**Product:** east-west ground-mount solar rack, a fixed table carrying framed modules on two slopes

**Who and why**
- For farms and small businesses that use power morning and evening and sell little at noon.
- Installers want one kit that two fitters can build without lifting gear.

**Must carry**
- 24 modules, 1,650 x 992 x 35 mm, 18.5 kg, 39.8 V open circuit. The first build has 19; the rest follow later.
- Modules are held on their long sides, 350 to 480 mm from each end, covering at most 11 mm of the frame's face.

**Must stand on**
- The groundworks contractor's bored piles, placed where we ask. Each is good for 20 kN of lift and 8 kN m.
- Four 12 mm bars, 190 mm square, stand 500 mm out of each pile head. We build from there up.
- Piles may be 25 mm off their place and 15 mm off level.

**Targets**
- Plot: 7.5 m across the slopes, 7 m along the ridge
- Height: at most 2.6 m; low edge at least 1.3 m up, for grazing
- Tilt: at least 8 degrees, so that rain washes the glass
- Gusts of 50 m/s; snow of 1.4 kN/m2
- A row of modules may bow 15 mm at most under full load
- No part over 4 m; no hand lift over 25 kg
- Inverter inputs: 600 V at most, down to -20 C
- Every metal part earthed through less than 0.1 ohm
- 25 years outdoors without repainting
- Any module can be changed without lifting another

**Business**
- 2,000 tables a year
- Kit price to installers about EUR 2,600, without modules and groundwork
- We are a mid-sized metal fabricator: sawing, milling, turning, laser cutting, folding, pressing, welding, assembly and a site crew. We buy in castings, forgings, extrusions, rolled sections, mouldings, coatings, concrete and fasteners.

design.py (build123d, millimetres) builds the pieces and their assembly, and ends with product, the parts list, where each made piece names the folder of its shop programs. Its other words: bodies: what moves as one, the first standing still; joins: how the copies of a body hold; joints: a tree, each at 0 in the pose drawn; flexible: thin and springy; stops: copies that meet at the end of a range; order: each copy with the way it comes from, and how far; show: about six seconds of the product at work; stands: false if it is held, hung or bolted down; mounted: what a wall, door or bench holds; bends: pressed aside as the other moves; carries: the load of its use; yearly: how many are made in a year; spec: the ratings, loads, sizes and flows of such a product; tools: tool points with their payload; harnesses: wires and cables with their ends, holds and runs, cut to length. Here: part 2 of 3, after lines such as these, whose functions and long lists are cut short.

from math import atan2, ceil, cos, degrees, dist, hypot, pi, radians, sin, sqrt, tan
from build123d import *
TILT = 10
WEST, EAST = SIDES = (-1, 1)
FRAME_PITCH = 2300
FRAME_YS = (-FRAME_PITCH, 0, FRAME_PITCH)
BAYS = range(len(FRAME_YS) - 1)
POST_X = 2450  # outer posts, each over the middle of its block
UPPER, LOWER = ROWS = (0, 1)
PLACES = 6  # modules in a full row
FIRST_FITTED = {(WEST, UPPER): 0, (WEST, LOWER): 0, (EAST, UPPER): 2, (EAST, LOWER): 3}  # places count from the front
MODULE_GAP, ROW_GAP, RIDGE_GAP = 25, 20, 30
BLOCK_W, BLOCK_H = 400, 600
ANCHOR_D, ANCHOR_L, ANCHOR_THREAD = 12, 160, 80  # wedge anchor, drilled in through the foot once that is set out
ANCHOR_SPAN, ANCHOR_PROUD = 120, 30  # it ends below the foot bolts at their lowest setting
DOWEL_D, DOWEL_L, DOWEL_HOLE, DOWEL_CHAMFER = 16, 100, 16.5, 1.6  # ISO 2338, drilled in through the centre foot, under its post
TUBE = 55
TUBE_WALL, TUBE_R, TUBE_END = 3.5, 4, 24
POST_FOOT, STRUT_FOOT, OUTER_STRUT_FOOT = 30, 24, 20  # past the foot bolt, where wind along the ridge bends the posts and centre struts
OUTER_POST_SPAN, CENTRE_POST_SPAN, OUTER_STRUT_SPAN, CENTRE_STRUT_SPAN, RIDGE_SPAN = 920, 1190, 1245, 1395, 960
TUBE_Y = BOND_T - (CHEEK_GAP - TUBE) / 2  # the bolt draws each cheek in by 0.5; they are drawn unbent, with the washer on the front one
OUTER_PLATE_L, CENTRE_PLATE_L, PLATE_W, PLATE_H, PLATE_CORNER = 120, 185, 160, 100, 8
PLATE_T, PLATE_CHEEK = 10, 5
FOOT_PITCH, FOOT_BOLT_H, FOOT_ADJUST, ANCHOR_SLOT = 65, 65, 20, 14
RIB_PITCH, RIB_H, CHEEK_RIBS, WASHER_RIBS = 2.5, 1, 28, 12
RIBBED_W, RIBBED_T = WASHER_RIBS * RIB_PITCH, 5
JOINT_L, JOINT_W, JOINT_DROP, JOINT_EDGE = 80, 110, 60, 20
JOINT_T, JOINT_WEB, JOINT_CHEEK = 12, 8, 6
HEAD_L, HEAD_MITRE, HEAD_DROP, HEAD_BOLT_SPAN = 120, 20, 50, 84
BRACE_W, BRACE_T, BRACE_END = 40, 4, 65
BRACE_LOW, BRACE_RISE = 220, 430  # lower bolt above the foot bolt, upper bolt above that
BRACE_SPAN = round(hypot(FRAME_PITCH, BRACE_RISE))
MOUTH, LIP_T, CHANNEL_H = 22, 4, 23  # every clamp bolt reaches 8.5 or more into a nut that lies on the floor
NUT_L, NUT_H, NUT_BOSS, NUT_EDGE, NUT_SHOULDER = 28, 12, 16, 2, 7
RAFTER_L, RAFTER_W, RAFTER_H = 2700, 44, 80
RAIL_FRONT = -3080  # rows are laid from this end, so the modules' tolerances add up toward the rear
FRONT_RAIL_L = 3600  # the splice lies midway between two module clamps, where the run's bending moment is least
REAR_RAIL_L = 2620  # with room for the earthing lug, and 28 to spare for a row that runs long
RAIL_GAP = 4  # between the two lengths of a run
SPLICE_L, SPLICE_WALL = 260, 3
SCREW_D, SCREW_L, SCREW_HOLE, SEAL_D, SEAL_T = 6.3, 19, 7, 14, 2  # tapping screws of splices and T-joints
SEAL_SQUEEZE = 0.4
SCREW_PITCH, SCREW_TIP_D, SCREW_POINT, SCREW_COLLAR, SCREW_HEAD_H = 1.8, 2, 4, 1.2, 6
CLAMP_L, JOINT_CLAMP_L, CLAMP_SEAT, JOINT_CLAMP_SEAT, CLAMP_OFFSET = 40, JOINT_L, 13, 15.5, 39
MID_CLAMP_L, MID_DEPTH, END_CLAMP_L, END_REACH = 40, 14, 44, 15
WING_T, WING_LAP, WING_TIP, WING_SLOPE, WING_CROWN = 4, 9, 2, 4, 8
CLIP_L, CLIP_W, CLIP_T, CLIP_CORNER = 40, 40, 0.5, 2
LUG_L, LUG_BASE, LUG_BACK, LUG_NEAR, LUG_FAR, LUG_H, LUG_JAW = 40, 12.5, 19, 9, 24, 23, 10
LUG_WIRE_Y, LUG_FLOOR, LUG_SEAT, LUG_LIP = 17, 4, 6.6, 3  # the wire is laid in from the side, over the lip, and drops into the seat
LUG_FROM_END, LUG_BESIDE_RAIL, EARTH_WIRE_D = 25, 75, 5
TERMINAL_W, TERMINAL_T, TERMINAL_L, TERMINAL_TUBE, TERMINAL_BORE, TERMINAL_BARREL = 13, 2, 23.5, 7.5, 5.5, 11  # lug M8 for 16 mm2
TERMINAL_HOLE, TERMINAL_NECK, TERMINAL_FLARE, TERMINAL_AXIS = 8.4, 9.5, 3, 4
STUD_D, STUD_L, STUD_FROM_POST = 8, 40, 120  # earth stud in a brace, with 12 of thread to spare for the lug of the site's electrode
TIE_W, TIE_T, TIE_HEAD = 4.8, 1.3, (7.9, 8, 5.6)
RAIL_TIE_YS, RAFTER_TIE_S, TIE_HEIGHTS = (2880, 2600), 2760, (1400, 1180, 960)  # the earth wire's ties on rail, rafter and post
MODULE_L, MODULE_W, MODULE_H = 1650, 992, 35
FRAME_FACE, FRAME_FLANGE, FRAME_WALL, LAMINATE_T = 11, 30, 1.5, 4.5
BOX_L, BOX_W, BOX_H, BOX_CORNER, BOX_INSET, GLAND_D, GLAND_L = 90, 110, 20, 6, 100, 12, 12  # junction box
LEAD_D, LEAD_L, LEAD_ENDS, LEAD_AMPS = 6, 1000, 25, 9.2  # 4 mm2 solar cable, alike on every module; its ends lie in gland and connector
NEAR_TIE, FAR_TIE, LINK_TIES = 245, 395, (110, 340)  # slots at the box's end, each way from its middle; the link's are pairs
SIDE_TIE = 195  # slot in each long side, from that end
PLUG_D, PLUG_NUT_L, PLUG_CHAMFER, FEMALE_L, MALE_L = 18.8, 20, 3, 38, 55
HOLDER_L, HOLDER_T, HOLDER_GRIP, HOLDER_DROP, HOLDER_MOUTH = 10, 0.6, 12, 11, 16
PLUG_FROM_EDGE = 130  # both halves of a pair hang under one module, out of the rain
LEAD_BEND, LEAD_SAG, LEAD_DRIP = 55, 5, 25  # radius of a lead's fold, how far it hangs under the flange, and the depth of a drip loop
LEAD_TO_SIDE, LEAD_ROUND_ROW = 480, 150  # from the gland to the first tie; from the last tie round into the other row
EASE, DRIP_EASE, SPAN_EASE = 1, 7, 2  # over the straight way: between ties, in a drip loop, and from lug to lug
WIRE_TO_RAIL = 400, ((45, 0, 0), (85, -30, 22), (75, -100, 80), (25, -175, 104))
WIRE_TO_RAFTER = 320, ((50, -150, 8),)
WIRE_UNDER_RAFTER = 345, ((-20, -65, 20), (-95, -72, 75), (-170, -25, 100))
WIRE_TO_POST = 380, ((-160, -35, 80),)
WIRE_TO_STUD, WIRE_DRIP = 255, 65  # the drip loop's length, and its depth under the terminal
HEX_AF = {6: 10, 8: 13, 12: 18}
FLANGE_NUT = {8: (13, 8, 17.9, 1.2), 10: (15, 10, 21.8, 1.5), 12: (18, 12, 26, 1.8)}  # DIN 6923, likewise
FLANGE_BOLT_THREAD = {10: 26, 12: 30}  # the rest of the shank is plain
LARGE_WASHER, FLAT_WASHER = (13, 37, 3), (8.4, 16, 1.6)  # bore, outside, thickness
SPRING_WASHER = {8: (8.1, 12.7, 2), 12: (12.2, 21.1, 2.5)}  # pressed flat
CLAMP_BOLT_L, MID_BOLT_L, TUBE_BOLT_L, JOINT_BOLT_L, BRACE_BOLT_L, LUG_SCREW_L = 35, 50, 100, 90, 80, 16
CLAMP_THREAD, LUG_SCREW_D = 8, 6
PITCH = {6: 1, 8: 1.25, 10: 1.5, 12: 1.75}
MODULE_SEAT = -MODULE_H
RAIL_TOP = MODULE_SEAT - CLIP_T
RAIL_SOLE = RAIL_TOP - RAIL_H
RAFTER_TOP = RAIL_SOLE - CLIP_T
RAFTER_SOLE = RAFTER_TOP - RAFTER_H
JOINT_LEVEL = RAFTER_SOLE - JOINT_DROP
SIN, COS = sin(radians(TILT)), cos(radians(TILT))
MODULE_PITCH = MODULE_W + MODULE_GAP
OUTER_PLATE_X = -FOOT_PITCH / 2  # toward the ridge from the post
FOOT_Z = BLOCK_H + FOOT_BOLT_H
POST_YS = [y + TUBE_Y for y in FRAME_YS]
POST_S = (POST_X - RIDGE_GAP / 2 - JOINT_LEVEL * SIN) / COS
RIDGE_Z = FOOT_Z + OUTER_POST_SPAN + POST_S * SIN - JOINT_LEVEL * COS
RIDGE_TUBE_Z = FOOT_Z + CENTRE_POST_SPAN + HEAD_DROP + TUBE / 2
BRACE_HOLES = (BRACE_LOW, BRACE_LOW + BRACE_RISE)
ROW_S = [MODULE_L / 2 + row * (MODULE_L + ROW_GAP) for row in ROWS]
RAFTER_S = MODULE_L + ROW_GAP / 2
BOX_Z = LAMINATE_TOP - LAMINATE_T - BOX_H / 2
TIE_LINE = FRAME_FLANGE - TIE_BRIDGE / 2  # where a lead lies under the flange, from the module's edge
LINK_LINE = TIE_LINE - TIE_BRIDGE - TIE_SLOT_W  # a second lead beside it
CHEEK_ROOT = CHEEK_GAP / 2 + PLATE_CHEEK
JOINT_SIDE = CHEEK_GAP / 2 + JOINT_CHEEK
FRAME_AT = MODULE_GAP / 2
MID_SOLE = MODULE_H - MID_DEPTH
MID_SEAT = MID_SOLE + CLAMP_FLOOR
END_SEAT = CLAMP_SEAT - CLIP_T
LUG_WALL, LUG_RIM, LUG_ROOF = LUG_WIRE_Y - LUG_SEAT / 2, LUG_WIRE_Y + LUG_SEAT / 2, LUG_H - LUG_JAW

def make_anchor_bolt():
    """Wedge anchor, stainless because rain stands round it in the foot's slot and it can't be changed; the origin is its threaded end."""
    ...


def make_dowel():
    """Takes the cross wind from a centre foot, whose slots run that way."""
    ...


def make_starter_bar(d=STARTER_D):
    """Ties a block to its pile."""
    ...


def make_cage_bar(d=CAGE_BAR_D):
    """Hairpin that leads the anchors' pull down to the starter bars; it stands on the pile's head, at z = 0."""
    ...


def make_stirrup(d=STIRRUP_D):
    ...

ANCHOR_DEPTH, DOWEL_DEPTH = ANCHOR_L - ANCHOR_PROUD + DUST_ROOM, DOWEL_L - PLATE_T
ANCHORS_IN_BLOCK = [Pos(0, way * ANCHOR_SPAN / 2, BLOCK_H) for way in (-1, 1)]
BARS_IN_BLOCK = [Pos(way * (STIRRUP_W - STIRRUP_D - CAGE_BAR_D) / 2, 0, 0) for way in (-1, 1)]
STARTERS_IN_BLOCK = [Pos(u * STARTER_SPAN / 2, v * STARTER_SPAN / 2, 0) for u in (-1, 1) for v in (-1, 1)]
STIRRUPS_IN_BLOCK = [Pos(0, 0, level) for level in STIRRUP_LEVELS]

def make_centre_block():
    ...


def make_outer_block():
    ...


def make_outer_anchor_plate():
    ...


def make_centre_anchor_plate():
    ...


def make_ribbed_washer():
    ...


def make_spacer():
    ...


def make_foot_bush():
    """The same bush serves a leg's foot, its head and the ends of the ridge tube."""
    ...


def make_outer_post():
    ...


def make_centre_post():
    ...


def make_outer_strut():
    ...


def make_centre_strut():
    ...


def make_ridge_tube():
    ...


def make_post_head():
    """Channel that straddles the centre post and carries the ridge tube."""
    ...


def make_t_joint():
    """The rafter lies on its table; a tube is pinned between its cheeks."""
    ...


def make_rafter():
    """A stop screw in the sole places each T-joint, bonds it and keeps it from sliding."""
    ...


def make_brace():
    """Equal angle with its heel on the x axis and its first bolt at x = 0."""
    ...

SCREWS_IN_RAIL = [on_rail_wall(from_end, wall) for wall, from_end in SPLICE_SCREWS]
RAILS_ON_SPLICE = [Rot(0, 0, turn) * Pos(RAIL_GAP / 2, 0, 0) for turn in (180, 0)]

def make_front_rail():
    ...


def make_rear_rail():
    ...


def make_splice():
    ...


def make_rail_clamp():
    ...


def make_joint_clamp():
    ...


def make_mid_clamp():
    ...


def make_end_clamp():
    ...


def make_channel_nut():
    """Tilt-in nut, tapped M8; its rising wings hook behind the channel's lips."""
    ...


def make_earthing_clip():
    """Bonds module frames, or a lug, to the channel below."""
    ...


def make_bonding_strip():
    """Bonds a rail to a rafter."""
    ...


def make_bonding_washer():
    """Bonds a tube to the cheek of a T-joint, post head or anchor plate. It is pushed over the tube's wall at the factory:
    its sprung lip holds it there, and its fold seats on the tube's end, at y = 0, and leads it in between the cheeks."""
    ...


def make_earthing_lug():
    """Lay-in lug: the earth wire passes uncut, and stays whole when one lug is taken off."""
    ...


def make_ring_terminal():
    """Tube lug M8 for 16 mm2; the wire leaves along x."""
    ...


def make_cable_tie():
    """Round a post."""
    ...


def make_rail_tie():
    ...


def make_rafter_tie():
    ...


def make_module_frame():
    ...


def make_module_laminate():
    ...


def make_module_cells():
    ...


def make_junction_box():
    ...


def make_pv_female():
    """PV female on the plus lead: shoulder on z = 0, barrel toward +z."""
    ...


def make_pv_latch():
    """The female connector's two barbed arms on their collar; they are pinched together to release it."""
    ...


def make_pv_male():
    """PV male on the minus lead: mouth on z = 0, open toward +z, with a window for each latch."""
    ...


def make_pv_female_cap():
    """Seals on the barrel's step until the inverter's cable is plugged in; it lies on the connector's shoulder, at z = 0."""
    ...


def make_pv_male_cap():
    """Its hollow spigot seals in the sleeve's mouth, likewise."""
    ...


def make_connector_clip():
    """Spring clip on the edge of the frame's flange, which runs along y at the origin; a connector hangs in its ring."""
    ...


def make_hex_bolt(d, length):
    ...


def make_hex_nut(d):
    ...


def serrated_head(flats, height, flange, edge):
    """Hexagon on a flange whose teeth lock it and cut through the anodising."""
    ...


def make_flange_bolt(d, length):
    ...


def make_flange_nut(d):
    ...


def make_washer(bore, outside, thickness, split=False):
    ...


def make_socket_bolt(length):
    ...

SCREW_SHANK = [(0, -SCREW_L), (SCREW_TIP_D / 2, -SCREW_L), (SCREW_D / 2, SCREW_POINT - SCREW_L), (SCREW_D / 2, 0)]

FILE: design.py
def make_tapping_screw():
    """Hexagon washer head tapping screw."""
    with BuildPart() as screw:
        with BuildSketch(Plane.XZ):
            Polygon(*SCREW_SHANK, (SEAL_D / 2, 0), (SEAL_D / 2, SCREW_COLLAR), (0, SCREW_COLLAR), align=None)
        revolve(axis=Axis.Z)
        with BuildSketch():
            RegularPolygon(HEX_AF[6] / 2, 6, major_radius=False)
        extrude(amount=SCREW_HEAD_H)
    return screw.part


def make_stop_screw():
    """Tapping screw with a serrated flange: its thread bites the rafter or splice, its head the T-joint or rail."""
    with BuildPart() as screw:
        add(serrated_head(HEX_AF[6], SCREW_HEAD_H, SEAL_D, SCREW_COLLAR))
        with BuildSketch(Plane.XZ):
            Polygon(*SCREW_SHANK, (0, 0), align=None)
        revolve(axis=Axis.Z)
    return screw.part


# Places on the table
def slope(side, s, y, level):
    """s down the slope from the modules' upper edge; x points down the slope, z square to it."""
    return Pos(0, y, 0) * Rot(0, 0, 90 - 90 * side) * Pos(RIDGE_GAP / 2, 0, RIDGE_Z) * Rot(0, TILT, 0) * Pos(s, 0, level)


def joint_s(foot_x, span, way):
    """Where a strut from foot_x meets the line of the joint bolts, down (1) or up (-1) the slope."""
    foot = (slope(EAST, 0, 0, JOINT_LEVEL).inverse() * Pos(foot_x, 0, FOOT_Z)).position
    return foot.X + way * sqrt(span**2 - foot.Z**2)


def foot_axis(x, y):
    return Pos(x, y, FOOT_Z) * TO_FRONT


def from_foot(x, y, top):
    """A tube from its foot bolt toward the point top."""
    return Pos(x, y, FOOT_Z) * Rot(0, -degrees(atan2(top.Z - FOOT_Z, top.X - x)), 0)


def brace_at(side, face, bay):
    """The angle on the posts' west face rises toward the rear, and that on their east face falls; its origin is at the rear post."""
    rise, start = degrees(atan2(BRACE_RISE, FRAME_PITCH)), Pos(side * POST_X, POST_YS[bay], FOOT_Z + BRACE_HOLES[face == EAST])
    return start * Rot(-face * rise, 0, 0) * Pos(0, BRACE_SPAN, 0) * Rot(0, 0, -90) * Rot(90 - 90 * face, 0, 0) * Pos(0, TUBE / 2, -BRACE_W / 2)


def point(at, x=0, y=0, z=0):
    return [round(v, 3) for v in (at * Pos(x, y, z)).position]


def heading(at, x=0, y=0, z=1):
    return [round(v, 6) for v in (at * Pos(x, y, z)).position - at.position]


def rail_places(row):
    return [ROW_S[row] + way * MODULE_L / 4 for way in (-1, 1)]


def gap_y(gap):
    """Clamp line in front of the module place of that number."""
    return (gap - PLACES / 2) * MODULE_PITCH


TO_FRONT, OVER, ACROSS = Rot(90, 0, 0), Rot(180, 0, 0), Rot(0, 0, 90)
FRONT, REAR, ABOVE, BELOW = [0, -1, 0], [0, 1, 0], [0, 0, 1], [0, 0, -1]
FRAME_NAMES = ("front", "middle", "rear")
RAIL_S = [s for row in ROWS for s in rail_places(row)]
SPLICE_Y = RAIL_FRONT + FRONT_RAIL_L + RAIL_GAP / 2
RAIL_END = SPLICE_Y + RAIL_GAP / 2 + REAR_RAIL_L
MID_BOLT_HEAD = CLIP_T + MID_SEAT + SPRING_WASHER[8][2]  # above the rail
RIDGE_JOINT_S = POST_S - (POST_X - RIDGE_SPAN / 2) / COS
LEGS = {"Centre strut": (FOOT_PITCH, joint_s(FOOT_PITCH, CENTRE_STRUT_SPAN, 1), CENTRE_STRUT_SPAN),
        "Outer strut": (POST_X - FOOT_PITCH, joint_s(POST_X - FOOT_PITCH, OUTER_STRUT_SPAN, -1), OUTER_STRUT_SPAN),
        "Outer post": (POST_X, POST_S, OUTER_POST_SPAN)}  # x of the foot bolt, s of the joint, span
TUBE_STARTS = {"Outer post": POST_FOOT, "Centre post": POST_FOOT, "Outer strut": OUTER_STRUT_FOOT, "Centre strut": STRUT_FOOT, "Ridge tube": TUBE_END}
JOINT_S = [RIDGE_JOINT_S, *(s for _, s, _ in LEGS.values())]
STOPS_IN_RAFTER = [Pos(s - RAFTER_S, 0, 0) * OVER for s in JOINT_S]

# Erection: each step places its copies
LAYOUT, ORDER, JOINS, HARNESSES = {}, [], [], []


def place(piece, places):
    """Adds copies of a piece and gives their names."""
    first = len(LAYOUT.setdefault(piece, [])) + 1
    LAYOUT[piece] += places
    return [f"{piece}-{first + k}" for k in range(len(places))]


def fit(piece, places, travel, way=None, steps=ORDER):
    """One step; the copies come in along their own z unless a way is given."""
    steps.append({"put": place(piece, places), "from": way or heading(places[0]), "travel": travel})
    return steps[-1]["put"]


def lifted(places, by):
    return [at * Pos(0, 0, by) for at in places]


def nearest(piece, at):
    distances = [(copy.position - at.position).length for copy in LAYOUT[piece]]
    return f"{piece}-{distances.index(min(distances)) + 1}"


def nut_on(seats, d):
    fit(f"Spring washer M{d}", seats, 40)
    fit(f"Nut M{d}", lifted(seats, SPRING_WASHER[d][2]), 40)


def bolt_through(bolt, d, heads, tails, steps=ORDER):
    """Serrated flange bolts and nuts, which bond the two faces that they bear on."""
    fit(bolt, heads, 120, steps=steps)
    fit(f"Flange nut M{d}", tails, 40, steps=steps)


def bushed(piece, at, span, steps):
    """A tube with a bush and a bonding washer at each end, brought in from below; gives the places of both its bolts."""
    aside, ends, shift = [], [at, at * Pos(span, 0, 0)], Pos(0, TUBE_Y, 0)
    copy, = fit(piece, [shift * at], 100, steps=aside)
    fit("Foot bush", [shift * end * TO_FRONT for end in ends], 80, steps=aside)
    for end, past, way in zip(ends, (TUBE_STARTS[piece], TUBE_END), (-1, 1)):
        edge = shift * end * TO_FRONT * Pos(way * past, 0, TUBE / 2) * Rot(0, 0, 90 * way)
        fit("Bonding washer", [edge], 60, heading(at, way, 0, 0), aside)
    steps.extend([{"group": f"bushed {copy}", "steps": aside}, {"put": [f"@bushed {copy}"], "from": BELOW, "travel": 120}])
    return ends


def pin(ends, steps=ORDER):
    """Bolts through cheeks and bush, heads to the front; they clamp the cheeks to the tube, so the joint doesn't slip when the load reverses."""
    axes = [Pos(at.position) * TO_FRONT for at in ends]
    bolt_through("Joint bolt", 12, lifted(axes, JOINT_SIDE), lifted([at * OVER for at in axes], JOINT_SIDE), steps)


def tighten(seats, steps=ORDER):
    fit("Spring washer M8", seats, 50, steps=steps)
    fit("Clamp bolt", lifted(seats, SPRING_WASHER[8][2]), 60, steps=steps)


def astride(crossings):
    """A clamp on each side of a sole that runs along x."""
    return [at * Rot(0, 0, turn) * Pos(0, CLAMP_OFFSET, 0) for at in crossings for turn in (0, 180)]


def bring(group, steps, travel):
    ORDER.extend([{"group": group, "steps": steps}, {"put": [f"@{group}"], "from": ABOVE, "travel": travel}])


def lay_foundations():
    """Each cage is lowered over the starter bars of its cured pile, and the block is poured round both. Then the three feet of a frame are
    laid to a line, whatever the blocks' errors, and the blocks are drilled through them for the anchors and the dowel."""
    for y, name in zip(FRAME_YS, FRAME_NAMES):
        for side, word in ((WEST, "west"), (0, "centre"), (EAST, "east")):
            kind, steps = "Outer" if side else "Centre", []
            site = Pos(side * POST_X, y, 0) * Rot(0, 0, 180 if side == WEST else 0)
            under_plate = site * Pos(OUTER_PLATE_X if side else 0, 0)
            starters = fit("Starter bar", [site * at for at in STARTERS_IN_BLOCK], BLOCK_H)
            bars = fit("Cage bar", [site * at for at in BARS_IN_BLOCK], BLOCK_H, steps=steps)
            stirrups = fit("Stirrup", [site * at for at in STIRRUPS_IN_BLOCK], BLOCK_H, steps=steps)
            bring(f"{name} {word} cage", steps, BLOCK_H)
            pier, = place(f"{kind} block", [site])
            ORDER.append({"put": [pier], "in_place": "poured"})
            JOINS.extend([bar, stirrup, "weld"] for bar in bars for stirrup in stirrups)  # resistance welds at the crossings
            JOINS.extend([pier, steel, "overmould"] for steel in starters + bars + stirrups)
            fit(f"{kind} anchor plate", lifted([under_plate], BLOCK_H), 60)
            anchors = fit("Anchor bolt", lifted([under_plate * at for at in ANCHORS_IN_BLOCK], ANCHOR_PROUD), ANCHOR_L + PLATE_H)
            JOINS.extend([anchor, pier, "press"] for anchor in anchors)  # the nut draws the cone into the slit sleeve, which spreads and grips the hole
            if not side:
                dowel, = fit("Dowel", lifted([under_plate], BLOCK_H - DOWEL_DEPTH), DOWEL_L + PLATE_H)
                JOINS.append([dowel, pier, "glue"])  # epoxy, which fills the play and keeps the rain out
    seats = lifted(LAYOUT["Anchor bolt"], PLATE_T - ANCHOR_PROUD)
    fit("Anchor washer", seats, 120)
    nut_on(lifted(seats, LARGE_WASHER[2]), ANCHOR_D)


def raise_frame(y, name):
    """The tubes get their bushes and bonding washers before they go between the cheeks."""
    steps, head = [], Pos(0, y, RIDGE_TUBE_Z - TUBE / 2)
    ridge_ends = bushed("Ridge tube", Pos(-RIDGE_SPAN / 2, y, RIDGE_TUBE_Z), RIDGE_SPAN, steps)
    fit("Post head", [head], 100, BELOW, steps)
    holes = [head * Pos(way * HEAD_BOLT_SPAN / 2, TUBE_Y, 0) for way in (-1, 1)]
    fit("Spacer", lifted(holes, TUBE / 2), 80, steps=steps)
    bolt_through("Brace bolt", 10, lifted(holes, TUBE), lifted([at * OVER for at in holes], JOINT_CHEEK), steps)
    _, top = bushed("Centre post", from_foot(0, y, head.position), CENTRE_POST_SPAN, steps)
    pin([top], steps)
    bring(f"{name} centre support", steps, 150)
    for side, word, ridge_end in zip(SIDES, ("west", "east"), ridge_ends):
        steps = []
        fit("Rafter", [slope(side, RAFTER_S, y, RAFTER_SOLE)], 100, steps=steps)
        joints = [slope(side, s, y, RAFTER_SOLE) for s in JOINT_S]
        fit("T-joint", joints, 50, heading(joints[0] * OVER), steps)
        fit("Stop screw", lifted([at * OVER for at in joints], JOINT_WEB), 100, steps=steps)
        fit("Joint clamp", astride(joints), 100, steps=steps)
        tighten(lifted(astride(joints), JOINT_CLAMP_SEAT), steps)
        ends = {leg: bushed(leg, from_foot(side * x, y, at.position), span, steps)
                for (leg, (x, _, span)), at in zip(LEGS.items(), lifted(joints[1:], -JOINT_DROP))}
        pin([top for _, top in ends.values()], steps)
        bring(f"{name} {word} support", steps, 150)
        pin([ridge_end])
    heads = [foot_axis(x, y) for x in (0, *(side * x for side in SIDES for x, *_ in LEGS.values()))]
    tails, back = [at * OVER for at in heads], CHEEK_ROOT + RIB_H + RIBBED_T
    for axes, way in ((heads, FRONT), (tails, REAR)):
        fit("Ribbed washer", [at * TO_FRONT for at in lifted(axes, CHEEK_ROOT)], 60, way)
    bolt_through("Tube bolt", 12, lifted(heads, back), lifted(tails, back))


def cross_braces():
    """In each bay two angles cross, one on each face of the posts."""
    low, high = (FOOT_Z + z for z in BRACE_HOLES)
    fit("Spacer", [at * Pos(x, 0, 0) for at in LAYOUT["Outer post"] for x in BRACE_HOLES], 60)
    covered = set()
    for face, start, end in ((WEST, low, high), (EAST, high, low)):
        fit("Brace", [brace_at(side, face, bay) for side in SIDES for bay in BAYS], 60, [face, 0, 0])
        covered |= {(face, y, start) for y in POST_YS[:-1]} | {(face, y, end) for y in POST_YS[1:]}
    for side in SIDES:
        heads, tails = ([Pos(side * POST_X, y, z) * Rot(0, 90 * face, 0) * Pos(0, 0, TUBE / 2 + BRACE_T * ((face, y, z) in covered))
                         for y in POST_YS for z in (low, high)] for face in (side, -side))
        bolt_through("Brace bolt", 10, heads, tails)


def screw_splices(runs, rail_end):
    """Of the two screws in a rail's end, one lies on a sealing washer, and the other's serrated flange bonds the rail to the splice."""
    bonding, sealed = ([at * rail_end * screw for at in runs] for screw in SCREWS_IN_RAIL)
    fit("Stop screw", bonding, 40)
    fit("Sealing washer", sealed, 30)
    fit("Tapping screw", lifted(sealed, SEAL_T - SEAL_SQUEEZE), 40)


def lay_rails(side):
    """The splice is screwed into the front rail before the rear one is pushed over it; the run is clamped last."""
    runs = [slope(side, s, SPLICE_Y, RAIL_SOLE) * Rot(0, 0, 90 * side) for s in RAIL_S]
    crossings = [slope(side, s, y, RAFTER_TOP) * ACROSS for y in FRAME_YS for s in RAIL_S]
    clamps = lifted(astride(crossings), CLIP_T)
    fit("Channel nut", [at * ACROSS for at in lifted(astride(crossings), -LIP_T)] + lifted([RAFTER_LUG * ACROSS] * (side == WEST), -LIP_T),
        RAFTER_L, heading(slope(side, 0, 0, 0), 1, 0, 0))
    fit("Bonding strip", crossings, 50)
    fit("Front rail", [at * RAILS_ON_SPLICE[0] for at in runs], 150)
    fit("Splice", runs, SPLICE_L, REAR)
    screw_splices(runs, RAILS_ON_SPLICE[0])
    fit("Rear rail", [at * RAILS_ON_SPLICE[1] for at in runs], SPLICE_L, REAR)
    screw_splices(runs, RAILS_ON_SPLICE[1])
    fit("Rail clamp", clamps, 120)
    tighten(lifted(clamps, CLAMP_SEAT))


def module_at(side, row, number):
    """The junction boxes of both rows face the gap between the rows."""
    return slope(side, ROW_S[row], gap_y(number + 0.5), MODULE_SEAT) * Rot(0, 0, 180 * row)


def fitted_places(side):
    return [(row, number) for row in ROWS for number in range(FIRST_FITTED[side, row], PLACES)]


def lay_modules(side):
    """End clamps close every row, also an unfinished one; mid clamps take their place when it is continued.
    Where no module lies yet, the clamps are parked finger-tight: an end clamp is nipped down on the bare rail,
    and a mid clamp's long bolt is run down onto the channel's floor, which jacks its nut against the lips."""
    nuts, clips, ends, mids, parked = [], [], [], [], []
    for row in ROWS:
        for s in rail_places(row):
            for gap in range(PLACES + 1):
                at, in_use = slope(side, s, gap_y(gap), RAIL_TOP), gap >= FIRST_FITTED[side, row]
                nuts.append(at * Pos(0, 0, -LIP_T) * ACROSS)
                if in_use:
                    clips.append(at)
                if gap in (0, FIRST_FITTED[side, row], PLACES):
                    ends.append(at * Pos(0, 0, CLIP_T if in_use else 0) * Rot(0, 0, 0 if (side == EAST) == (gap == PLACES) else 180))
                else:
                    (mids if in_use else parked).append(at)
    fit("Channel nut", nuts, 2 * RAIL_END, FRONT)  # on site each is tilted in through the mouth, on its bolt
    fit("Earthing clip", clips, 50)
    for row in ROWS[::-1]:
        for number in range(FIRST_FITTED[side, row], PLACES):
            at = module_at(side, row, number)
            frame, laminate, cells, box = (place(part, [at])[0] for part in MODULE_PARTS)
            JOINS.extend([laminate, part, "glue"] for part in (frame, cells, box))  # encapsulant and silicone
            steps = ON_TRESTLES[side, row, number] = [{"put": [frame, laminate, cells, box]}]  # its leads are tied and clipped before it is laid
            ORDER.extend([{"group": f"dressed {frame}", "steps": steps}, {"put": [f"@dressed {frame}"], "from": heading(at), "travel": 100}])
    fit("End clamp", ends, 60)
    tighten(lifted(ends, END_SEAT))
    clamps = lifted(mids, CLIP_T) + lifted(parked, -MID_SOLE)  # with no frame under its wings, a parked one lies on the rail, not at module height
    lying = fit("Mid clamp", clamps, 60)[len(mids):]
    washers = fit("Spring washer M8", lifted(clamps, MID_SEAT), 50)[len(mids):]
    fit("Mid clamp bolt", lifted(mids, MID_BOLT_HEAD) + lifted(parked, MID_BOLT_L - CHANNEL_H), 60)
    for at, clamp, washer in zip(parked, lying, washers):  # both are captive on the bolt
        JOINS.extend([[clamp, nearest("Front rail", at), "rests"], [washer, clamp, "rests"]])


def dress_lead(module, end, tail):
    """Gland, ties and run of the lead from the front (-1) or rear (1) of a junction box to the tail of its connector.
    It is tied to its own module only, and its spare length lies flat, clear of the backsheet, in a fold that crosses nothing."""
    outward, edge, r, holds = end * heading(module, 0, 1, 0)[1], MODULE_W / 2 - TIE_LINE, LEAD_BEND, {}

    def spot(u, v, drop=0):
        """Under the flange: u from the box's end of the module, v from its middle toward this lead's side."""
        return point(module, MODULE_L / 2 - u, outward * v, -LEAD_D / 2 - drop)

    def tie(u, v, along):
        name = f"tie {len(holds) + 1}"
        holds[name] = {"tie": nearest("Module frame", module), "at": spot(u, v), "along": along}
        return name

    def drip_loop(u, v):
        """Under the gap to the next module: rain drips off before the connector, which can be drawn back."""
        return round(dist(spot(u, v), tail)) + DRIP_EASE, [spot((u + tail_u) / 2, (v + tail_v) / 2, LEAD_DRIP)]

    gland_v, free = BOX_W / 2 + GLAND_L, LEAD_L - LEAD_ENDS
    gland = point(module, MODULE_L / 2 - BOX_INSET, outward * gland_v, BOX_Z)
    x, y, _ = (module.inverse() * Pos(tail)).position
    tail_u, tail_v = MODULE_L / 2 - x, outward * y
    if tail_v < 0:  # the link into a shorter row: it turns beside the box and follows its own flange back
        (near, far), back = LINK_TIES, [0, -end, 0]
        second, third, (last, bends) = 2 * near + EASE, far - near + EASE, drip_loop(LINK_LINE, -far)
        first, r = free - second - third - last, (BOX_INSET - LINK_LINE) / 2
        turn = (first - pi * r + gland_v + near) / 2
        run = [first, spot(LINK_LINE + r, turn + r), tie(LINK_LINE, near, back), second, tie(LINK_LINE, -near, back), third, tie(LINK_LINE, -far, back)]
    else:
        if tail_u < 0:  # the link into the other row
            v, last, bends = FAR_TIE, LEAD_ROUND_ROW, [spot((TIE_LINE + tail_u) / 2, FAR_TIE + r, 2 * LEAD_SAG)]
        elif tail_v > edge:  # to the next module
            v, (last, bends) = FAR_TIE, drip_loop(TIE_LINE, FAR_TIE)
        else:  # to the clip on its own frame
            v, last, bends = NEAR_TIE, ceil(dist(spot(TIE_LINE, NEAR_TIE), tail)), []
        fold = free - LEAD_TO_SIDE - last
        turn = (1.5 * pi * r + edge - r + v - fold) / 2
        run = [LEAD_TO_SIDE, spot((BOX_INSET + SIDE_TIE + r) / 2, edge / 2), spot(SIDE_TIE + r, edge - r, LEAD_SAG), tie(SIDE_TIE, edge, heading(module, 1, 0, 0)),
               fold, spot(SIDE_TIE - r, (edge - r + turn) / 2, LEAD_SAG), spot(TIE_LINE + r, turn - r, LEAD_SAG), tie(TIE_LINE, v, [0, end, 0])]
    return gland, holds, ["box", *run, last, *bends, "plug"]


def wire_string(side):
    """Plus to minus along one row and back along the other; each pair hangs in a clip, and both ends lie capped at the rear edge."""
    fitted, string = fitted_places(side), "W" if side == WEST else "E"
    plus_end = {row: side * (1 - 2 * row) for row in ROWS}
    in_series = sorted(fitted, key=lambda at: (plus_end[at[0]], plus_end[at[0]] * at[1]))  # from the string's minus to its plus
    nets = [f"{string}-", *(f"{string}{k}/{k + 1}" for k in range(1, len(fitted))), f"{string}+"]

    def mating(row, y):
        return slope(side, RAFTER_S + (2 * row - 1) * (ROW_GAP / 2 + FRAME_FLANGE), y, MODULE_SEAT - HOLDER_DROP)

    def lead(row, number, end, at, facing, mate=None):
        """The lead from the front (-1) or rear (1) end of a box to its connector at a mating plane, which goes into its mate or else into a clip."""
        module, count, plus = module_at(side, row, number), in_series.index((row, number)), end == plus_end[row]
        piece, length = ("PV female", FEMALE_L) if plus else ("PV male", MALE_L)
        plug, box, steps = at * Rot(-90 * side * facing, 0, 0), nearest("Junction box", module), ORDER if mate else ON_TRESTLES[side, row, number]
        if not mate:
            ring = at * Pos(0, -side * facing * (length - PLUG_NUT_L / 2), HOLDER_DROP) * Rot(0, 0, 180 * row)
            clip, = fit("Connector clip", [ring], 30, heading(ring, -1, 0, 0), steps)
        parts = fit(piece, [plug], 40, [0, -facing if mate else facing, 0], steps)
        if plus:
            parts += place("PV latch", [plug])
        if not mate:
            JOINS.extend([[clip, nearest("Module frame", module), "clamp"], [clip, parts[0], "clamp"]])
        tail = point(plug, z=-length)
        gland, holds, run = dress_lead(module, end, tail)
        HARNESSES.append({
            "name": f"{string}{count + 1} {'plus' if plus else 'minus'}", "after": box,  # it comes on the module, with its connector crimped on
            "ends": {"box": {"on": box, "by": "lead", "at": gland, "out": [0, end, 0]},
                     "plug": {"on": mate or clip, "drawn": parts[0], "by": "MC4", "at": tail, "out": [0, -facing, 0], "after": parts[0]}},
            "holds": holds, "runs": [run],
            "cables": [{"kind": "1x4 black solar cable H1Z2Z2-K", "d": LEAD_D, "from": "box", "to": "plug",
                        "cores": [[nets[count + plus], "1", "1", "black", LEAD_AMPS]]}]})
        return parts

    for row, number in fitted[1:]:
        at = mating(row, gap_y(number) + PLUG_FROM_EDGE + MODULE_GAP / 2)
        feeder = (*fitted[0], -1) if number == FIRST_FITTED[side, row] else (row, number - 1, 1)
        held = lead(row, number, -1, at, -1)
        plugged = lead(*feeder, at, 1, held[0])
        (male,), (_, latch) = sorted([held, plugged], key=len)
        if (side, *feeder[:2]) == SERVICED:
            SERVICED_PLUGS.append((plugged, held[0], at, [latch, male]))
        else:
            JOINS.append([latch, male, "snap"])
    for row in ROWS:
        plug, *_ = lead(row, PLACES - 1, 1, mating(row, gap_y(PLACES) - PLUG_FROM_EDGE - MODULE_GAP / 2), 1)
        piece = plug.rpartition("-")[0]
        cap, = fit(f"{piece} cap", LAYOUT[piece][-1:], 40)
        JOINS.append([cap, plug, "press"])
        STRING_ENDS.append(plug)


def earth_stud():
    """It fastens nothing else: a serrated nut locks it in the brace, and the lugs lie between flat washers under a nut of their own."""
    behind, washer = lifted([STUD_SEAT * OVER], BRACE_T), FLAT_WASHER[2]
    fit("Washer M8", behind, 60)
    fit("Earth stud", lifted(behind, washer), 80)
    fit("Flange nut M8", [STUD_SEAT], STUD_L)
    fit("Washer M8", lifted([TERMINAL_SEAT], -washer), STUD_L)
    fit("Ring terminal", [TERMINAL_SEAT], STUD_L)
    fit("Washer M8", lifted([TERMINAL_SEAT], TERMINAL_T), STUD_L)
    nut_on(lifted([TERMINAL_SEAT], TERMINAL_T + washer), STUD_D)


def earth():
    """One uncut wire goes from the earth stud through a drip loop, up the post, along rafter and rail, and across the rear ends of all rails.
    It is laid into the open lugs, tied, pinched by their screws and cut off at the last, so it suits every setting of feet and rails."""
    rear, r, lugs, in_lugs = FRAME_YS[-1], EARTH_WIRE_D / 2, [], {}
    for side in SIDES[::-1]:
        seats = [slope(side, s, RAIL_END - LUG_FROM_END, RAIL_TOP) * Rot(0, 0, 90 - 90 * side) for s in RAIL_S[::-side]]
        fit("Channel nut", [at * ACROSS for at in lifted(seats, -LIP_T)], 50, REAR)
        seats += [RAFTER_LUG] * (side == WEST)
        fit("Earthing clip", [at * ACROSS for at in seats], 50)
        lugs += fit("Earthing lug", lifted(seats, CLIP_T), 50)
        tighten(lifted(seats, CLIP_T + LUG_BASE))
        in_lugs[side] = [at * Pos(0, LUG_WIRE_Y, CLIP_T + LUG_FLOOR + r) for at in seats]
    earth_stud()

    def tied(piece, member, places):
        ties = place(piece, places)
        ORDER.append({"put": ties, "in_place": "tied"})
        JOINS.extend([tie, nearest(member, places[0]), "tie"] for tie in ties)  # closed by their ratchets
        return [(tie, at, tie) for tie, at in zip(ties, places)]

    on_post = tied("Cable tie", "Outer post", [Location(Plane((-POST_X, POST_YS[-1] - TUBE / 2 - r, z), (0, 0, 1), (0, 1, 0))) for z in TIE_HEIGHTS])
    on_rafter = tied("Rafter tie", "Rafter", [slope(WEST, RAFTER_TIE_S, rear, RAFTER_SOLE - r)])
    on_rail = tied("Rail tie", "Rear rail", [slope(WEST, RAIL_S[-1], y, RAIL_SOLE - r) * Rot(0, 0, -90) for y in RAIL_TIE_YS])
    screws = [screw for places in in_lugs.values() for screw in fit("Lug screw", lifted(places, r + LUG_SCREW_L), 30)]
    (last_lug, last_seat, last_screw), *on_rails, rafter_lug = zip(lugs, in_lugs[EAST] + in_lugs[WEST], screws)

    # Each hold is a copy, the wire's place in it, and the copy that closes it; the wire runs along -x of that place
    led = {on_rail[0][0]: WIRE_TO_RAIL, rafter_lug[0]: WIRE_TO_RAFTER, on_rafter[0][0]: WIRE_UNDER_RAFTER, on_post[0][0]: WIRE_TO_POST}
    tip, holds, run = last_seat * Pos(LUG_L / 2, 0, 0), {}, ["last lug"]
    before, west = tip, Rot(*slope(WEST, 0, 0, 0).orientation)
    for copy, at, closer in (*on_rails, *on_rail, rafter_lug, *on_rafter, *on_post):
        length, bends = led.get(copy, (round(dist(point(before), point(at))) + (SPAN_EASE if copy in lugs else EASE), ()))
        holds[copy] = {"by": copy, "at": point(at), "along": heading(at, -1, 0, 0), "after": closer}
        run += [length, *(point(Pos(before.position) * west, s, -y, -below) for s, y, below in bends), copy]
        before = at
    barrel = point(TERMINAL_SEAT, TERMINAL_L, 0, TERMINAL_AXIS)
    x, y, _ = (before.position + Vector(barrel)) / 2
    run += [WIRE_TO_STUD, point(Pos(x, y, barrel[2] - WIRE_DRIP)), "stud"]
    HARNESSES.append({
        "name": "Earth", "after": "Ring terminal-1",
        "ends": {"last lug": {"on": last_lug, "by": "screw", "at": point(tip), "out": heading(tip, -1, 0, 0), "after": last_screw},
                 "stud": {"on": "Earth stud-1", "drawn": "Ring terminal-1", "by": f"ring M{STUD_D}", "at": barrel, "out": heading(TERMINAL_SEAT, 1, 0, 0)}},
        "holds": holds, "runs": [run],
        "cables": [{"kind": "1x16 bare tinned copper cable, grey", "d": EARTH_WIRE_D, "from": "last lug", "to": "stud", "cores": [["PE", "1", "1", "bare"]]}]})


MODULE_PARTS = ("Module frame", "Module laminate", "Module cells", "Junction box")
SERVICED = (EAST, UPPER, FIRST_FITTED[EAST, UPPER])  # the front module of the upper east row
RAFTER_LUG = slope(WEST, RAIL_S[-1] + LUG_BESIDE_RAIL, FRAME_YS[-1], RAFTER_TOP) * Rot(0, 0, -90)
STUD_SEAT = Pos(*point(brace_at(WEST, EAST, BAYS[-1]), STUD_FROM_POST, 0, BRACE_W / 2)) * Rot(0, -90, 180)  # z to the west, x down
TERMINAL_SEAT = STUD_SEAT * Pos(0, 0, FLANGE_NUT[STUD_D][1] + FLAT_WASHER[2])
SERVICED_PLUGS, STRING_ENDS, ON_TRESTLES = [], [], {}

lay_foundations()
for frame_y, frame_name in zip(FRAME_YS, FRAME_NAMES):
    raise_frame(frame_y, frame_name)
cross_braces()
for work in (lay_rails, lay_modules):
    for table_side in SIDES:
        work(table_side)
earth()  # before any leads are plugged together, since a full string is live at 478 V
for table_side in SIDES:
    wire_string(table_side)

if __name__ == "__main__":
    def copies(piece, part):
        return [at * part for at in LAYOUT[piece]]

    assembly = Compound(children=[
        *copies("Centre block", make_centre_block()),  # Centre block
        *copies("Outer block", make_outer_block()),  # Outer block
        *copies("Cage bar", make_cage_bar()),  # Cage bar

        *copies("Stirrup", make_stirrup()),  # Stirrup
        *copies("Starter bar", make_starter_bar()),  # Starter bar
        *copies("Anchor bolt", make_anchor_bolt()),  # Anchor bolt
        *copies("Dowel", make_dowel()),  # Dowel
        *copies("Outer anchor plate", make_outer_anchor_plate()),  # Outer anchor plate
        *copies("Centre anchor plate", make_centre_anchor_plate()),  # Centre anchor plate
        *copies("Ribbed washer", make_ribbed_washer()),  # Ribbed washer
        *copies("Outer post", make_outer_post()),  # Outer post
        *copies("Centre post", make_centre_post()),  # Centre post
        *copies("Outer strut", make_outer_strut()),  # Outer strut
        *copies("Centre strut", make_centre_strut()),  # Centre strut
        *copies("Ridge tube", make_ridge_tube()),  # Ridge tube
        *copies("Spacer", make_spacer()),  # Spacer
        *copies("Foot bush", make_foot_bush()),  # Foot bush
        *copies("Post head", make_post_head()),  # Post head
        *copies("T-joint", make_t_joint()),  # T-joint
        *copies("Joint clamp", make_joint_clamp()),  # Joint clamp
        *copies("Rafter", make_rafter()),  # Rafter
        *copies("Brace", make_brace()),  # Brace
        *copies("Front rail", make_front_rail()),  # Front rail
        *copies("Rear rail", make_rear_rail()),  # Rear rail
        *copies("Splice", make_splice()),  # Splice
        *copies("Rail clamp", make_rail_clamp()),  # Rail clamp
        *copies("Mid clamp", make_mid_clamp()),  # Mid clamp
        *copies("End clamp", make_end_clamp()),  # End clamp
        *copies("Channel nut", make_channel_nut()),  # Channel nut
        *copies("Earthing clip", make_earthing_clip()),  # Earthing clip
        *copies("Bonding strip", make_bonding_strip()),  # Bonding strip
        *copies("Bonding washer", make_bonding_washer()),  # Bonding washer
        *copies("Earthing lug", make_earthing_lug()),  # Earthing lug
        *copies("Ring terminal", make_ring_terminal()),  # Ring terminal
        *copies("Cable tie", make_cable_tie()),  # Cable tie
        *copies("Rail tie", make_rail_tie()),  # Rail tie
        *copies("Rafter tie", make_rafter_tie()),  # Rafter tie
        *copies("Module frame", make_module_frame()),  # Module frame
        *copies("Module laminate", make_module_laminate()),  # Module laminate
        *copies("Module cells", make_module_cells()),  # Module cells
        *copies("Junction box", make_junction_box()),  # Junction box
        *copies("PV female", make_pv_female()),  # PV female
        *copies("PV latch", make_pv_latch()),  # PV latch
        *copies("PV male", make_pv_male()),  # PV male
        *copies("PV female cap", make_pv_female_cap()),  # PV female cap
        *copies("PV male cap", make_pv_male_cap()),  # PV male cap
        *copies("Connector clip", make_connector_clip()),  # Connector clip
        *copies("Clamp bolt", make_socket_bolt(CLAMP_BOLT_L)),  # Clamp bolt
        *copies("Mid clamp bolt", make_socket_bolt(MID_BOLT_L)),  # Mid clamp bolt
        *copies("Tapping screw", make_tapping_screw()),  # Tapping screw
        *copies("Stop screw", make_stop_screw()),  # Stop screw
        *copies("Sealing washer", make_washer(SCREW_D, SEAL_D, SEAL_T)),  # Sealing washer
        *copies("Tube bolt", make_flange_bolt(12, TUBE_BOLT_L)),  # Tube bolt
        *copies("Joint bolt", make_flange_bolt(12, JOINT_BOLT_L)),  # Joint bolt
        *copies("Brace bolt", make_flange_bolt(10, BRACE_BOLT_L)),  # Brace bolt
        *copies("Lug screw", make_hex_bolt(LUG_SCREW_D, LUG_SCREW_L)),  # Lug screw
        *copies("Earth stud", make_hex_bolt(STUD_D, STUD_L)),  # Earth stud
        *copies("Flange nut M8", make_flange_nut(8)),  # Flange nut M8
        *copies("Flange nut M10", make_flange_nut(10)),  # Flange nut M10
        *copies("Flange nut M12", make_flange_nut(12)),  # Flange nut M12
        *copies("Nut M8", make_hex_nut(8)),  # Nut M8
        *copies("Nut M12", make_hex_nut(12)),  # Nut M12
        *copies("Washer M8", make_washer(*FLAT_WASHER)),  # Washer M8
        *copies("Anchor washer", make_washer(*LARGE_WASHER)),  # Anchor washer
        *copies("Spring washer M8", make_washer(*SPRING_WASHER[8], split=True)),  # Spring washer M8
        *copies("Spring washer M12", make_washer(*SPRING_WASHER[12], split=True)),  # Spring washer M12
    ])


def extrusion(folder, **more):
    return {"folder": folder, "material": "aluminium 6061-T6", "finish": "anodised aluminium", **more}


def stainless(name, **more):
    return {"bought": name, "material": "stainless steel 304", "finish": "stainless steel", **more}


def thread(d, start, end, male=False, pitch=None):
    return {"male": male, "d": d, "pitch": pitch or PITCH[d], "from": start, "to": end}


def flange_bolt(d, length, grams):
    return stainless(f"serrated hex flange bolt M{d} x {length}, A2-70, DIN 6921", grams=grams,
                     threads=[thread(d, [0, 0, FLANGE_BOLT_THREAD[d] - length], [0, 0, -length], True)])


def strap_tie(length, member, grams):
    return {"bought": f"UV-stabilised strap tie {TIE_W} x {length}, closed round {member}", "material": "pa66", "finish": "black plastic", "grams": grams, "flexible": True}


def flange_nut(d, grams):
    return stainless(f"serrated flange nut M{d}, A2-70, DIN 6923", grams=grams, threads=[thread(d, [0, 0, 0], [0, 0, FLANGE_NUT[d][1]])])


# Nothing moves in service. By hand, the last module's four bolts are slackened, its clamps eased, its end clamps slid along the rails, and it is drawn out.
BODIES = {"rack": [], "module": [nearest(part, module_at(*SERVICED)) for part in MODULE_PARTS]}
JOINTS, STOPS, DRAWN_BACK = [], [], {}
SLACK_TURN, PLUG_TRAVEL = 720, 30
CLAMP_LIFT = PITCH[CLAMP_THREAD] * SLACK_TURN / 360
WORKED = [f"{rail_name} {edge}" for edge in ("outer", "inner") for rail_name in ("upper", "lower")]
UNPLUGGED = dict.fromkeys(("plus plug", "minus plug"), PLUG_TRAVEL)
SLACKENED, EASED = {f"{name} bolt": SLACK_TURN for name in WORKED}, {f"{name} clamp": CLAMP_LIFT for name in WORKED}
FREED = UNPLUGGED | SLACKENED | EASED
FREE_TURN = 360 * (MID_BOLT_L - MID_BOLT_HEAD - LIP_T) / PITCH[CLAMP_THREAD]  # the bolt leaves its nut
CLAMP_TRAVEL = MODULE_PITCH - FRAME_AT - WING_LAP - END_REACH  # until the end clamp meets the next parked clamp


def work_clamp(name, kit, seat, home, far, first):
    """The nut slides in the channel from the frame home until the pair far meet, the bolt turns in the nut, and the clamp rises on the slack bolt."""
    nut, clip, bolt, clamp, washer = (nearest(part, seat) for part in ("Channel nut", "Earthing clip", *kit, "Spring washer M8"))
    slide, screw, lift = f"{name} nut", f"{name} bolt", f"{name} clamp"
    BODIES.update({slide: [nut, clip], screw: [bolt], lift: [clamp, washer]})
    JOINTS.extend([
        {"name": slide, "type": "slide", "on": "rack", "moves": slide, "at": point(seat), "axis": FRONT, "range": [0, CLAMP_TRAVEL],
         "after": first, "holds_by": [nut, nearest("Front rail", seat)]},
        {"name": screw, "type": "screw", "on": slide, "moves": screw, "at": point(seat), "axis": heading(seat), "pitch": PITCH[CLAMP_THREAD],
         "range": [0, FREE_TURN], "comes_out": True},
        {"name": lift, "type": "slide", "on": slide, "moves": lift, "at": point(seat), "axis": heading(seat), "range": [0, CLAMP_LIFT],
         "after": {screw: SLACK_TURN}, "holds_by": "hand"}])
    STOPS.extend([{"joint": slide, "at": 0, "between": [clamp, home]}, {"joint": slide, "at": CLAMP_TRAVEL, "between": far},
                  {"joint": lift, "at": 0, "between": [clamp, home]}, {"joint": lift, "at": CLAMP_LIFT, "between": [washer, bolt]}])
    return slide


LAST_FRAME, NEXT_FRAME = (nearest("Module frame", module_at(EAST, UPPER, SERVICED[2] + k)) for k in (0, 1))
UNDER_LAST = dict(zip(("upper", "lower"), rail_places(UPPER)))
for rail_name, rail_s in UNDER_LAST.items():
    waiting, outer = (slope(EAST, rail_s, gap_y(SERVICED[2] + k), RAIL_TOP) for k in (-1, 0))
    meeting = [nearest("End clamp", outer), nearest("Mid clamp", waiting)]
    DRAWN_BACK[work_clamp(f"{rail_name} outer", ("Clamp bolt", "End clamp"), outer, LAST_FRAME, meeting, FREED)] = CLAMP_TRAVEL
for rail_name, rail_s in UNDER_LAST.items():
    inner = slope(EAST, rail_s, gap_y(SERVICED[2] + 1), RAIL_TOP)
    work_clamp(f"{rail_name} inner", ("Mid clamp bolt", "Mid clamp"), inner, NEXT_FRAME, [nearest("Mid clamp", inner), LAST_FRAME], FREED | DRAWN_BACK | {"module": CLAMP_TRAVEL})
for plug_name, (plug_parts, mate, mating_plane, plug_catch) in zip(UNPLUGGED, SERVICED_PLUGS):
    BODIES[plug_name] = plug_parts
    JOINTS.append({"name": plug_name, "type": "slide", "on": "module", "moves": plug_name, "at": point(mating_plane),
                   "axis": FRONT, "range": [0, PLUG_TRAVEL], "comes_out": True, "holds_by": plug_catch})
    STOPS.append({"joint": plug_name, "at": 0, "between": [plug_parts[0], mate]})
JOINTS.append({"name": "module", "type": "slide", "on": "rack", "moves": "module", "at": point(module_at(*SERVICED)), "axis": FRONT,
               "range": [0, CLAMP_TRAVEL], "after": FREED | DRAWN_BACK, "lifts_off": True})

# Load path: module frame, clamp, rail, rail clamp, rafter, joint clamp and stop screw, T-joint, tube, bush, ribbed washer, anchor plate, anchor bolt,
# block and cage, starter bar, and the site's pile.
# With all 24 modules, under rated snow or wind, the rafters see 110 MPa, the rails 48 and the legs 60; the alloy yields at 240.
# Wind lifts a centre block by up to 13 kN and an outer one by 9; it pushes a centre block by 7 kN, and tips it with 5.5 kN m.
# A block weighs 2.3 kN, so it is cast as the head of a bored pile, round the pile's four bars. The worst bar takes 13.6 kN and yields at 56;
# 1.5 times that pull needs a lap of 300, and has 500. The piles, 600 across, are sized for the soil, to 20 kN of lift and 8 kN m
# A pair of anchors takes 20 kN at 1.5 times the wind, prying included, and is good for 26 in cracked concrete.
# The dowel is good for 16 kN, against 10.5 at 1.5 times the wind. An outer foot is then pushed by 1.5 kN, and holds 3 by friction with half its preload lost.
# Torques in N m: M6 4; ST6.3 5; M8 9, on joint clamps and the earth stud's flange nut 16; M10 30; M12 60, on foot bolts, joint bolts and anchors alike.
# A foot or joint bolt clamps with 25 kN, of which up to 2.5 draws the cheeks in: at a friction of 0.25 they hold 11 kN, against 8.8 in the worst leg.
SNOW, WIND = 1.6e-3, 60  # N/mm2 of ground, m/s
SNOW_A_MODULE = round(SNOW * MODULE_L * MODULE_W * COS)
UPLIFT_A_MODULE = round(0.9 * 0.6e-6 * WIND**2 * MODULE_L * MODULE_W)  # at a pressure coefficient of 0.9
FRAMES = [f"Module frame-{k + 1}" for k in range(len(LAYOUT["Module frame"]))]
ON_PILES = [f"{piece}-{k + 1}" for piece in ("Centre block", "Outer block", "Starter bar") for k in range(len(LAYOUT[piece]))]
FEMALE = "PV connector 4 mm, female, 1000 V 30 A, IP67"
MODULE = "framed solar panel 32.6 V 300 W, 1650 x 992 x 35, with junction box, bypass diodes and leads"  # ordered with tie slots, and leads of 1000

product = {
    "name": "East-west ground-mount solar rack",
    "yearly": 2000,
    "pieces": {
        "Centre block": {"folder": "centre_block", "material": "concrete", "finish": "grey concrete"},
        "Outer block": {"folder": "outer_block", "material": "concrete", "finish": "grey concrete"},
        "Cage bar": {"folder": "cage_bar", "material": "structural steel S355", "finish": "steel"},
        "Stirrup": {"folder": "stirrup", "material": "structural steel S355", "finish": "steel"},
        "Starter bar": {"bought": "ribbed reinforcing bar B500B, 12 across, EN 10080", "material": "steel", "finish": "steel", "grams": 444},  # above the ground
        "Anchor bolt": stainless(f"wedge anchor M{ANCHOR_D} x {ANCHOR_L} for cracked concrete, stainless", grams=135,
                                 threads=[thread(ANCHOR_D, [0, 0, 0], [0, 0, -ANCHOR_THREAD], True)]),
        "Dowel": stainless(f"ISO2338 {DOWEL_D}x{DOWEL_L}"),
        "Outer anchor plate": extrusion("outer_anchor_plate"),
        "Centre anchor plate": extrusion("centre_anchor_plate"),
        "Ribbed washer": extrusion("ribbed_washer"),
        "Outer post": extrusion("outer_post"),
        "Centre post": extrusion("centre_post"),
        "Outer strut": extrusion("outer_strut"),
        "Centre strut": extrusion("centre_strut"),
        "Ridge tube": extrusion("ridge_tube"),
        "Spacer": extrusion("spacer"),
        "Foot bush": extrusion("foot_bush"),
        "Post head": extrusion("post_head"),
        "Joint clamp": extrusion("joint_clamp"),
        "Rafter": extrusion("rafter"),
        "Brace": extrusion("brace"),
        "Front rail": extrusion("front_rail"),
        "Rear rail": extrusion("rear_rail"),
        "Splice": extrusion("splice"),
        "Rail clamp": extrusion("rail_clamp"),
        "Mid clamp": extrusion("mid_clamp"),
        "End clamp": extrusion("end_clamp"),
        "T-joint": extrusion("t_joint", threads=[thread(CLAMP_THREAD, [0, y, 0], [0, y, -JOINT_T]) for y in (-CLAMP_OFFSET, CLAMP_OFFSET)]),
        "Channel nut": extrusion("channel_nut", threads=[thread(CLAMP_THREAD, [0, 0, 0], [0, 0, -NUT_H])]),
        "Earthing lug": extrusion("earthing_lug", finish="tin", threads=[thread(LUG_SCREW_D, [0, LUG_WIRE_Y, LUG_H], [0, LUG_WIRE_Y, LUG_ROOF])]),
        "Earthing clip": {"folder": "earthing_clip", "material": "stainless steel 304", "finish": "stainless steel", "flexible": True},
        "Bonding strip": {"folder": "bonding_strip", "material": "stainless steel 304", "finish": "stainless steel", "flexible": True},
        "Bonding washer": {"folder": "bonding_washer", "material": "stainless steel 304", "finish": "stainless steel", "flexible": True},
        "Module frame": {"bought": MODULE, "material": "aluminium", "finish": "anodised aluminium", "grams": 2300},
        "Module laminate": {"bought": MODULE, "material": "glass", "finish": "white", "grams": 15200},
        "Module cells": {"bought": MODULE, "material": "silicon", "finish": "#2c2ca4 plastic", "grams": 700},
        "Junction box": {"bought": MODULE, "material": "PC V0", "finish": "black plastic", "grams": 280},
        "PV female": {"bought": FEMALE, "material": "PC V0", "finish": "black plastic", "grams": 10},
        "PV latch": {"bought": FEMALE, "material": "PC V0", "finish": "black plastic", "grams": 0.3, "flexible": True},
        "PV male": {"bought": "PV connector 4 mm, male, 1000 V 30 A, IP67", "material": "PC V0", "finish": "black plastic", "grams": 10},
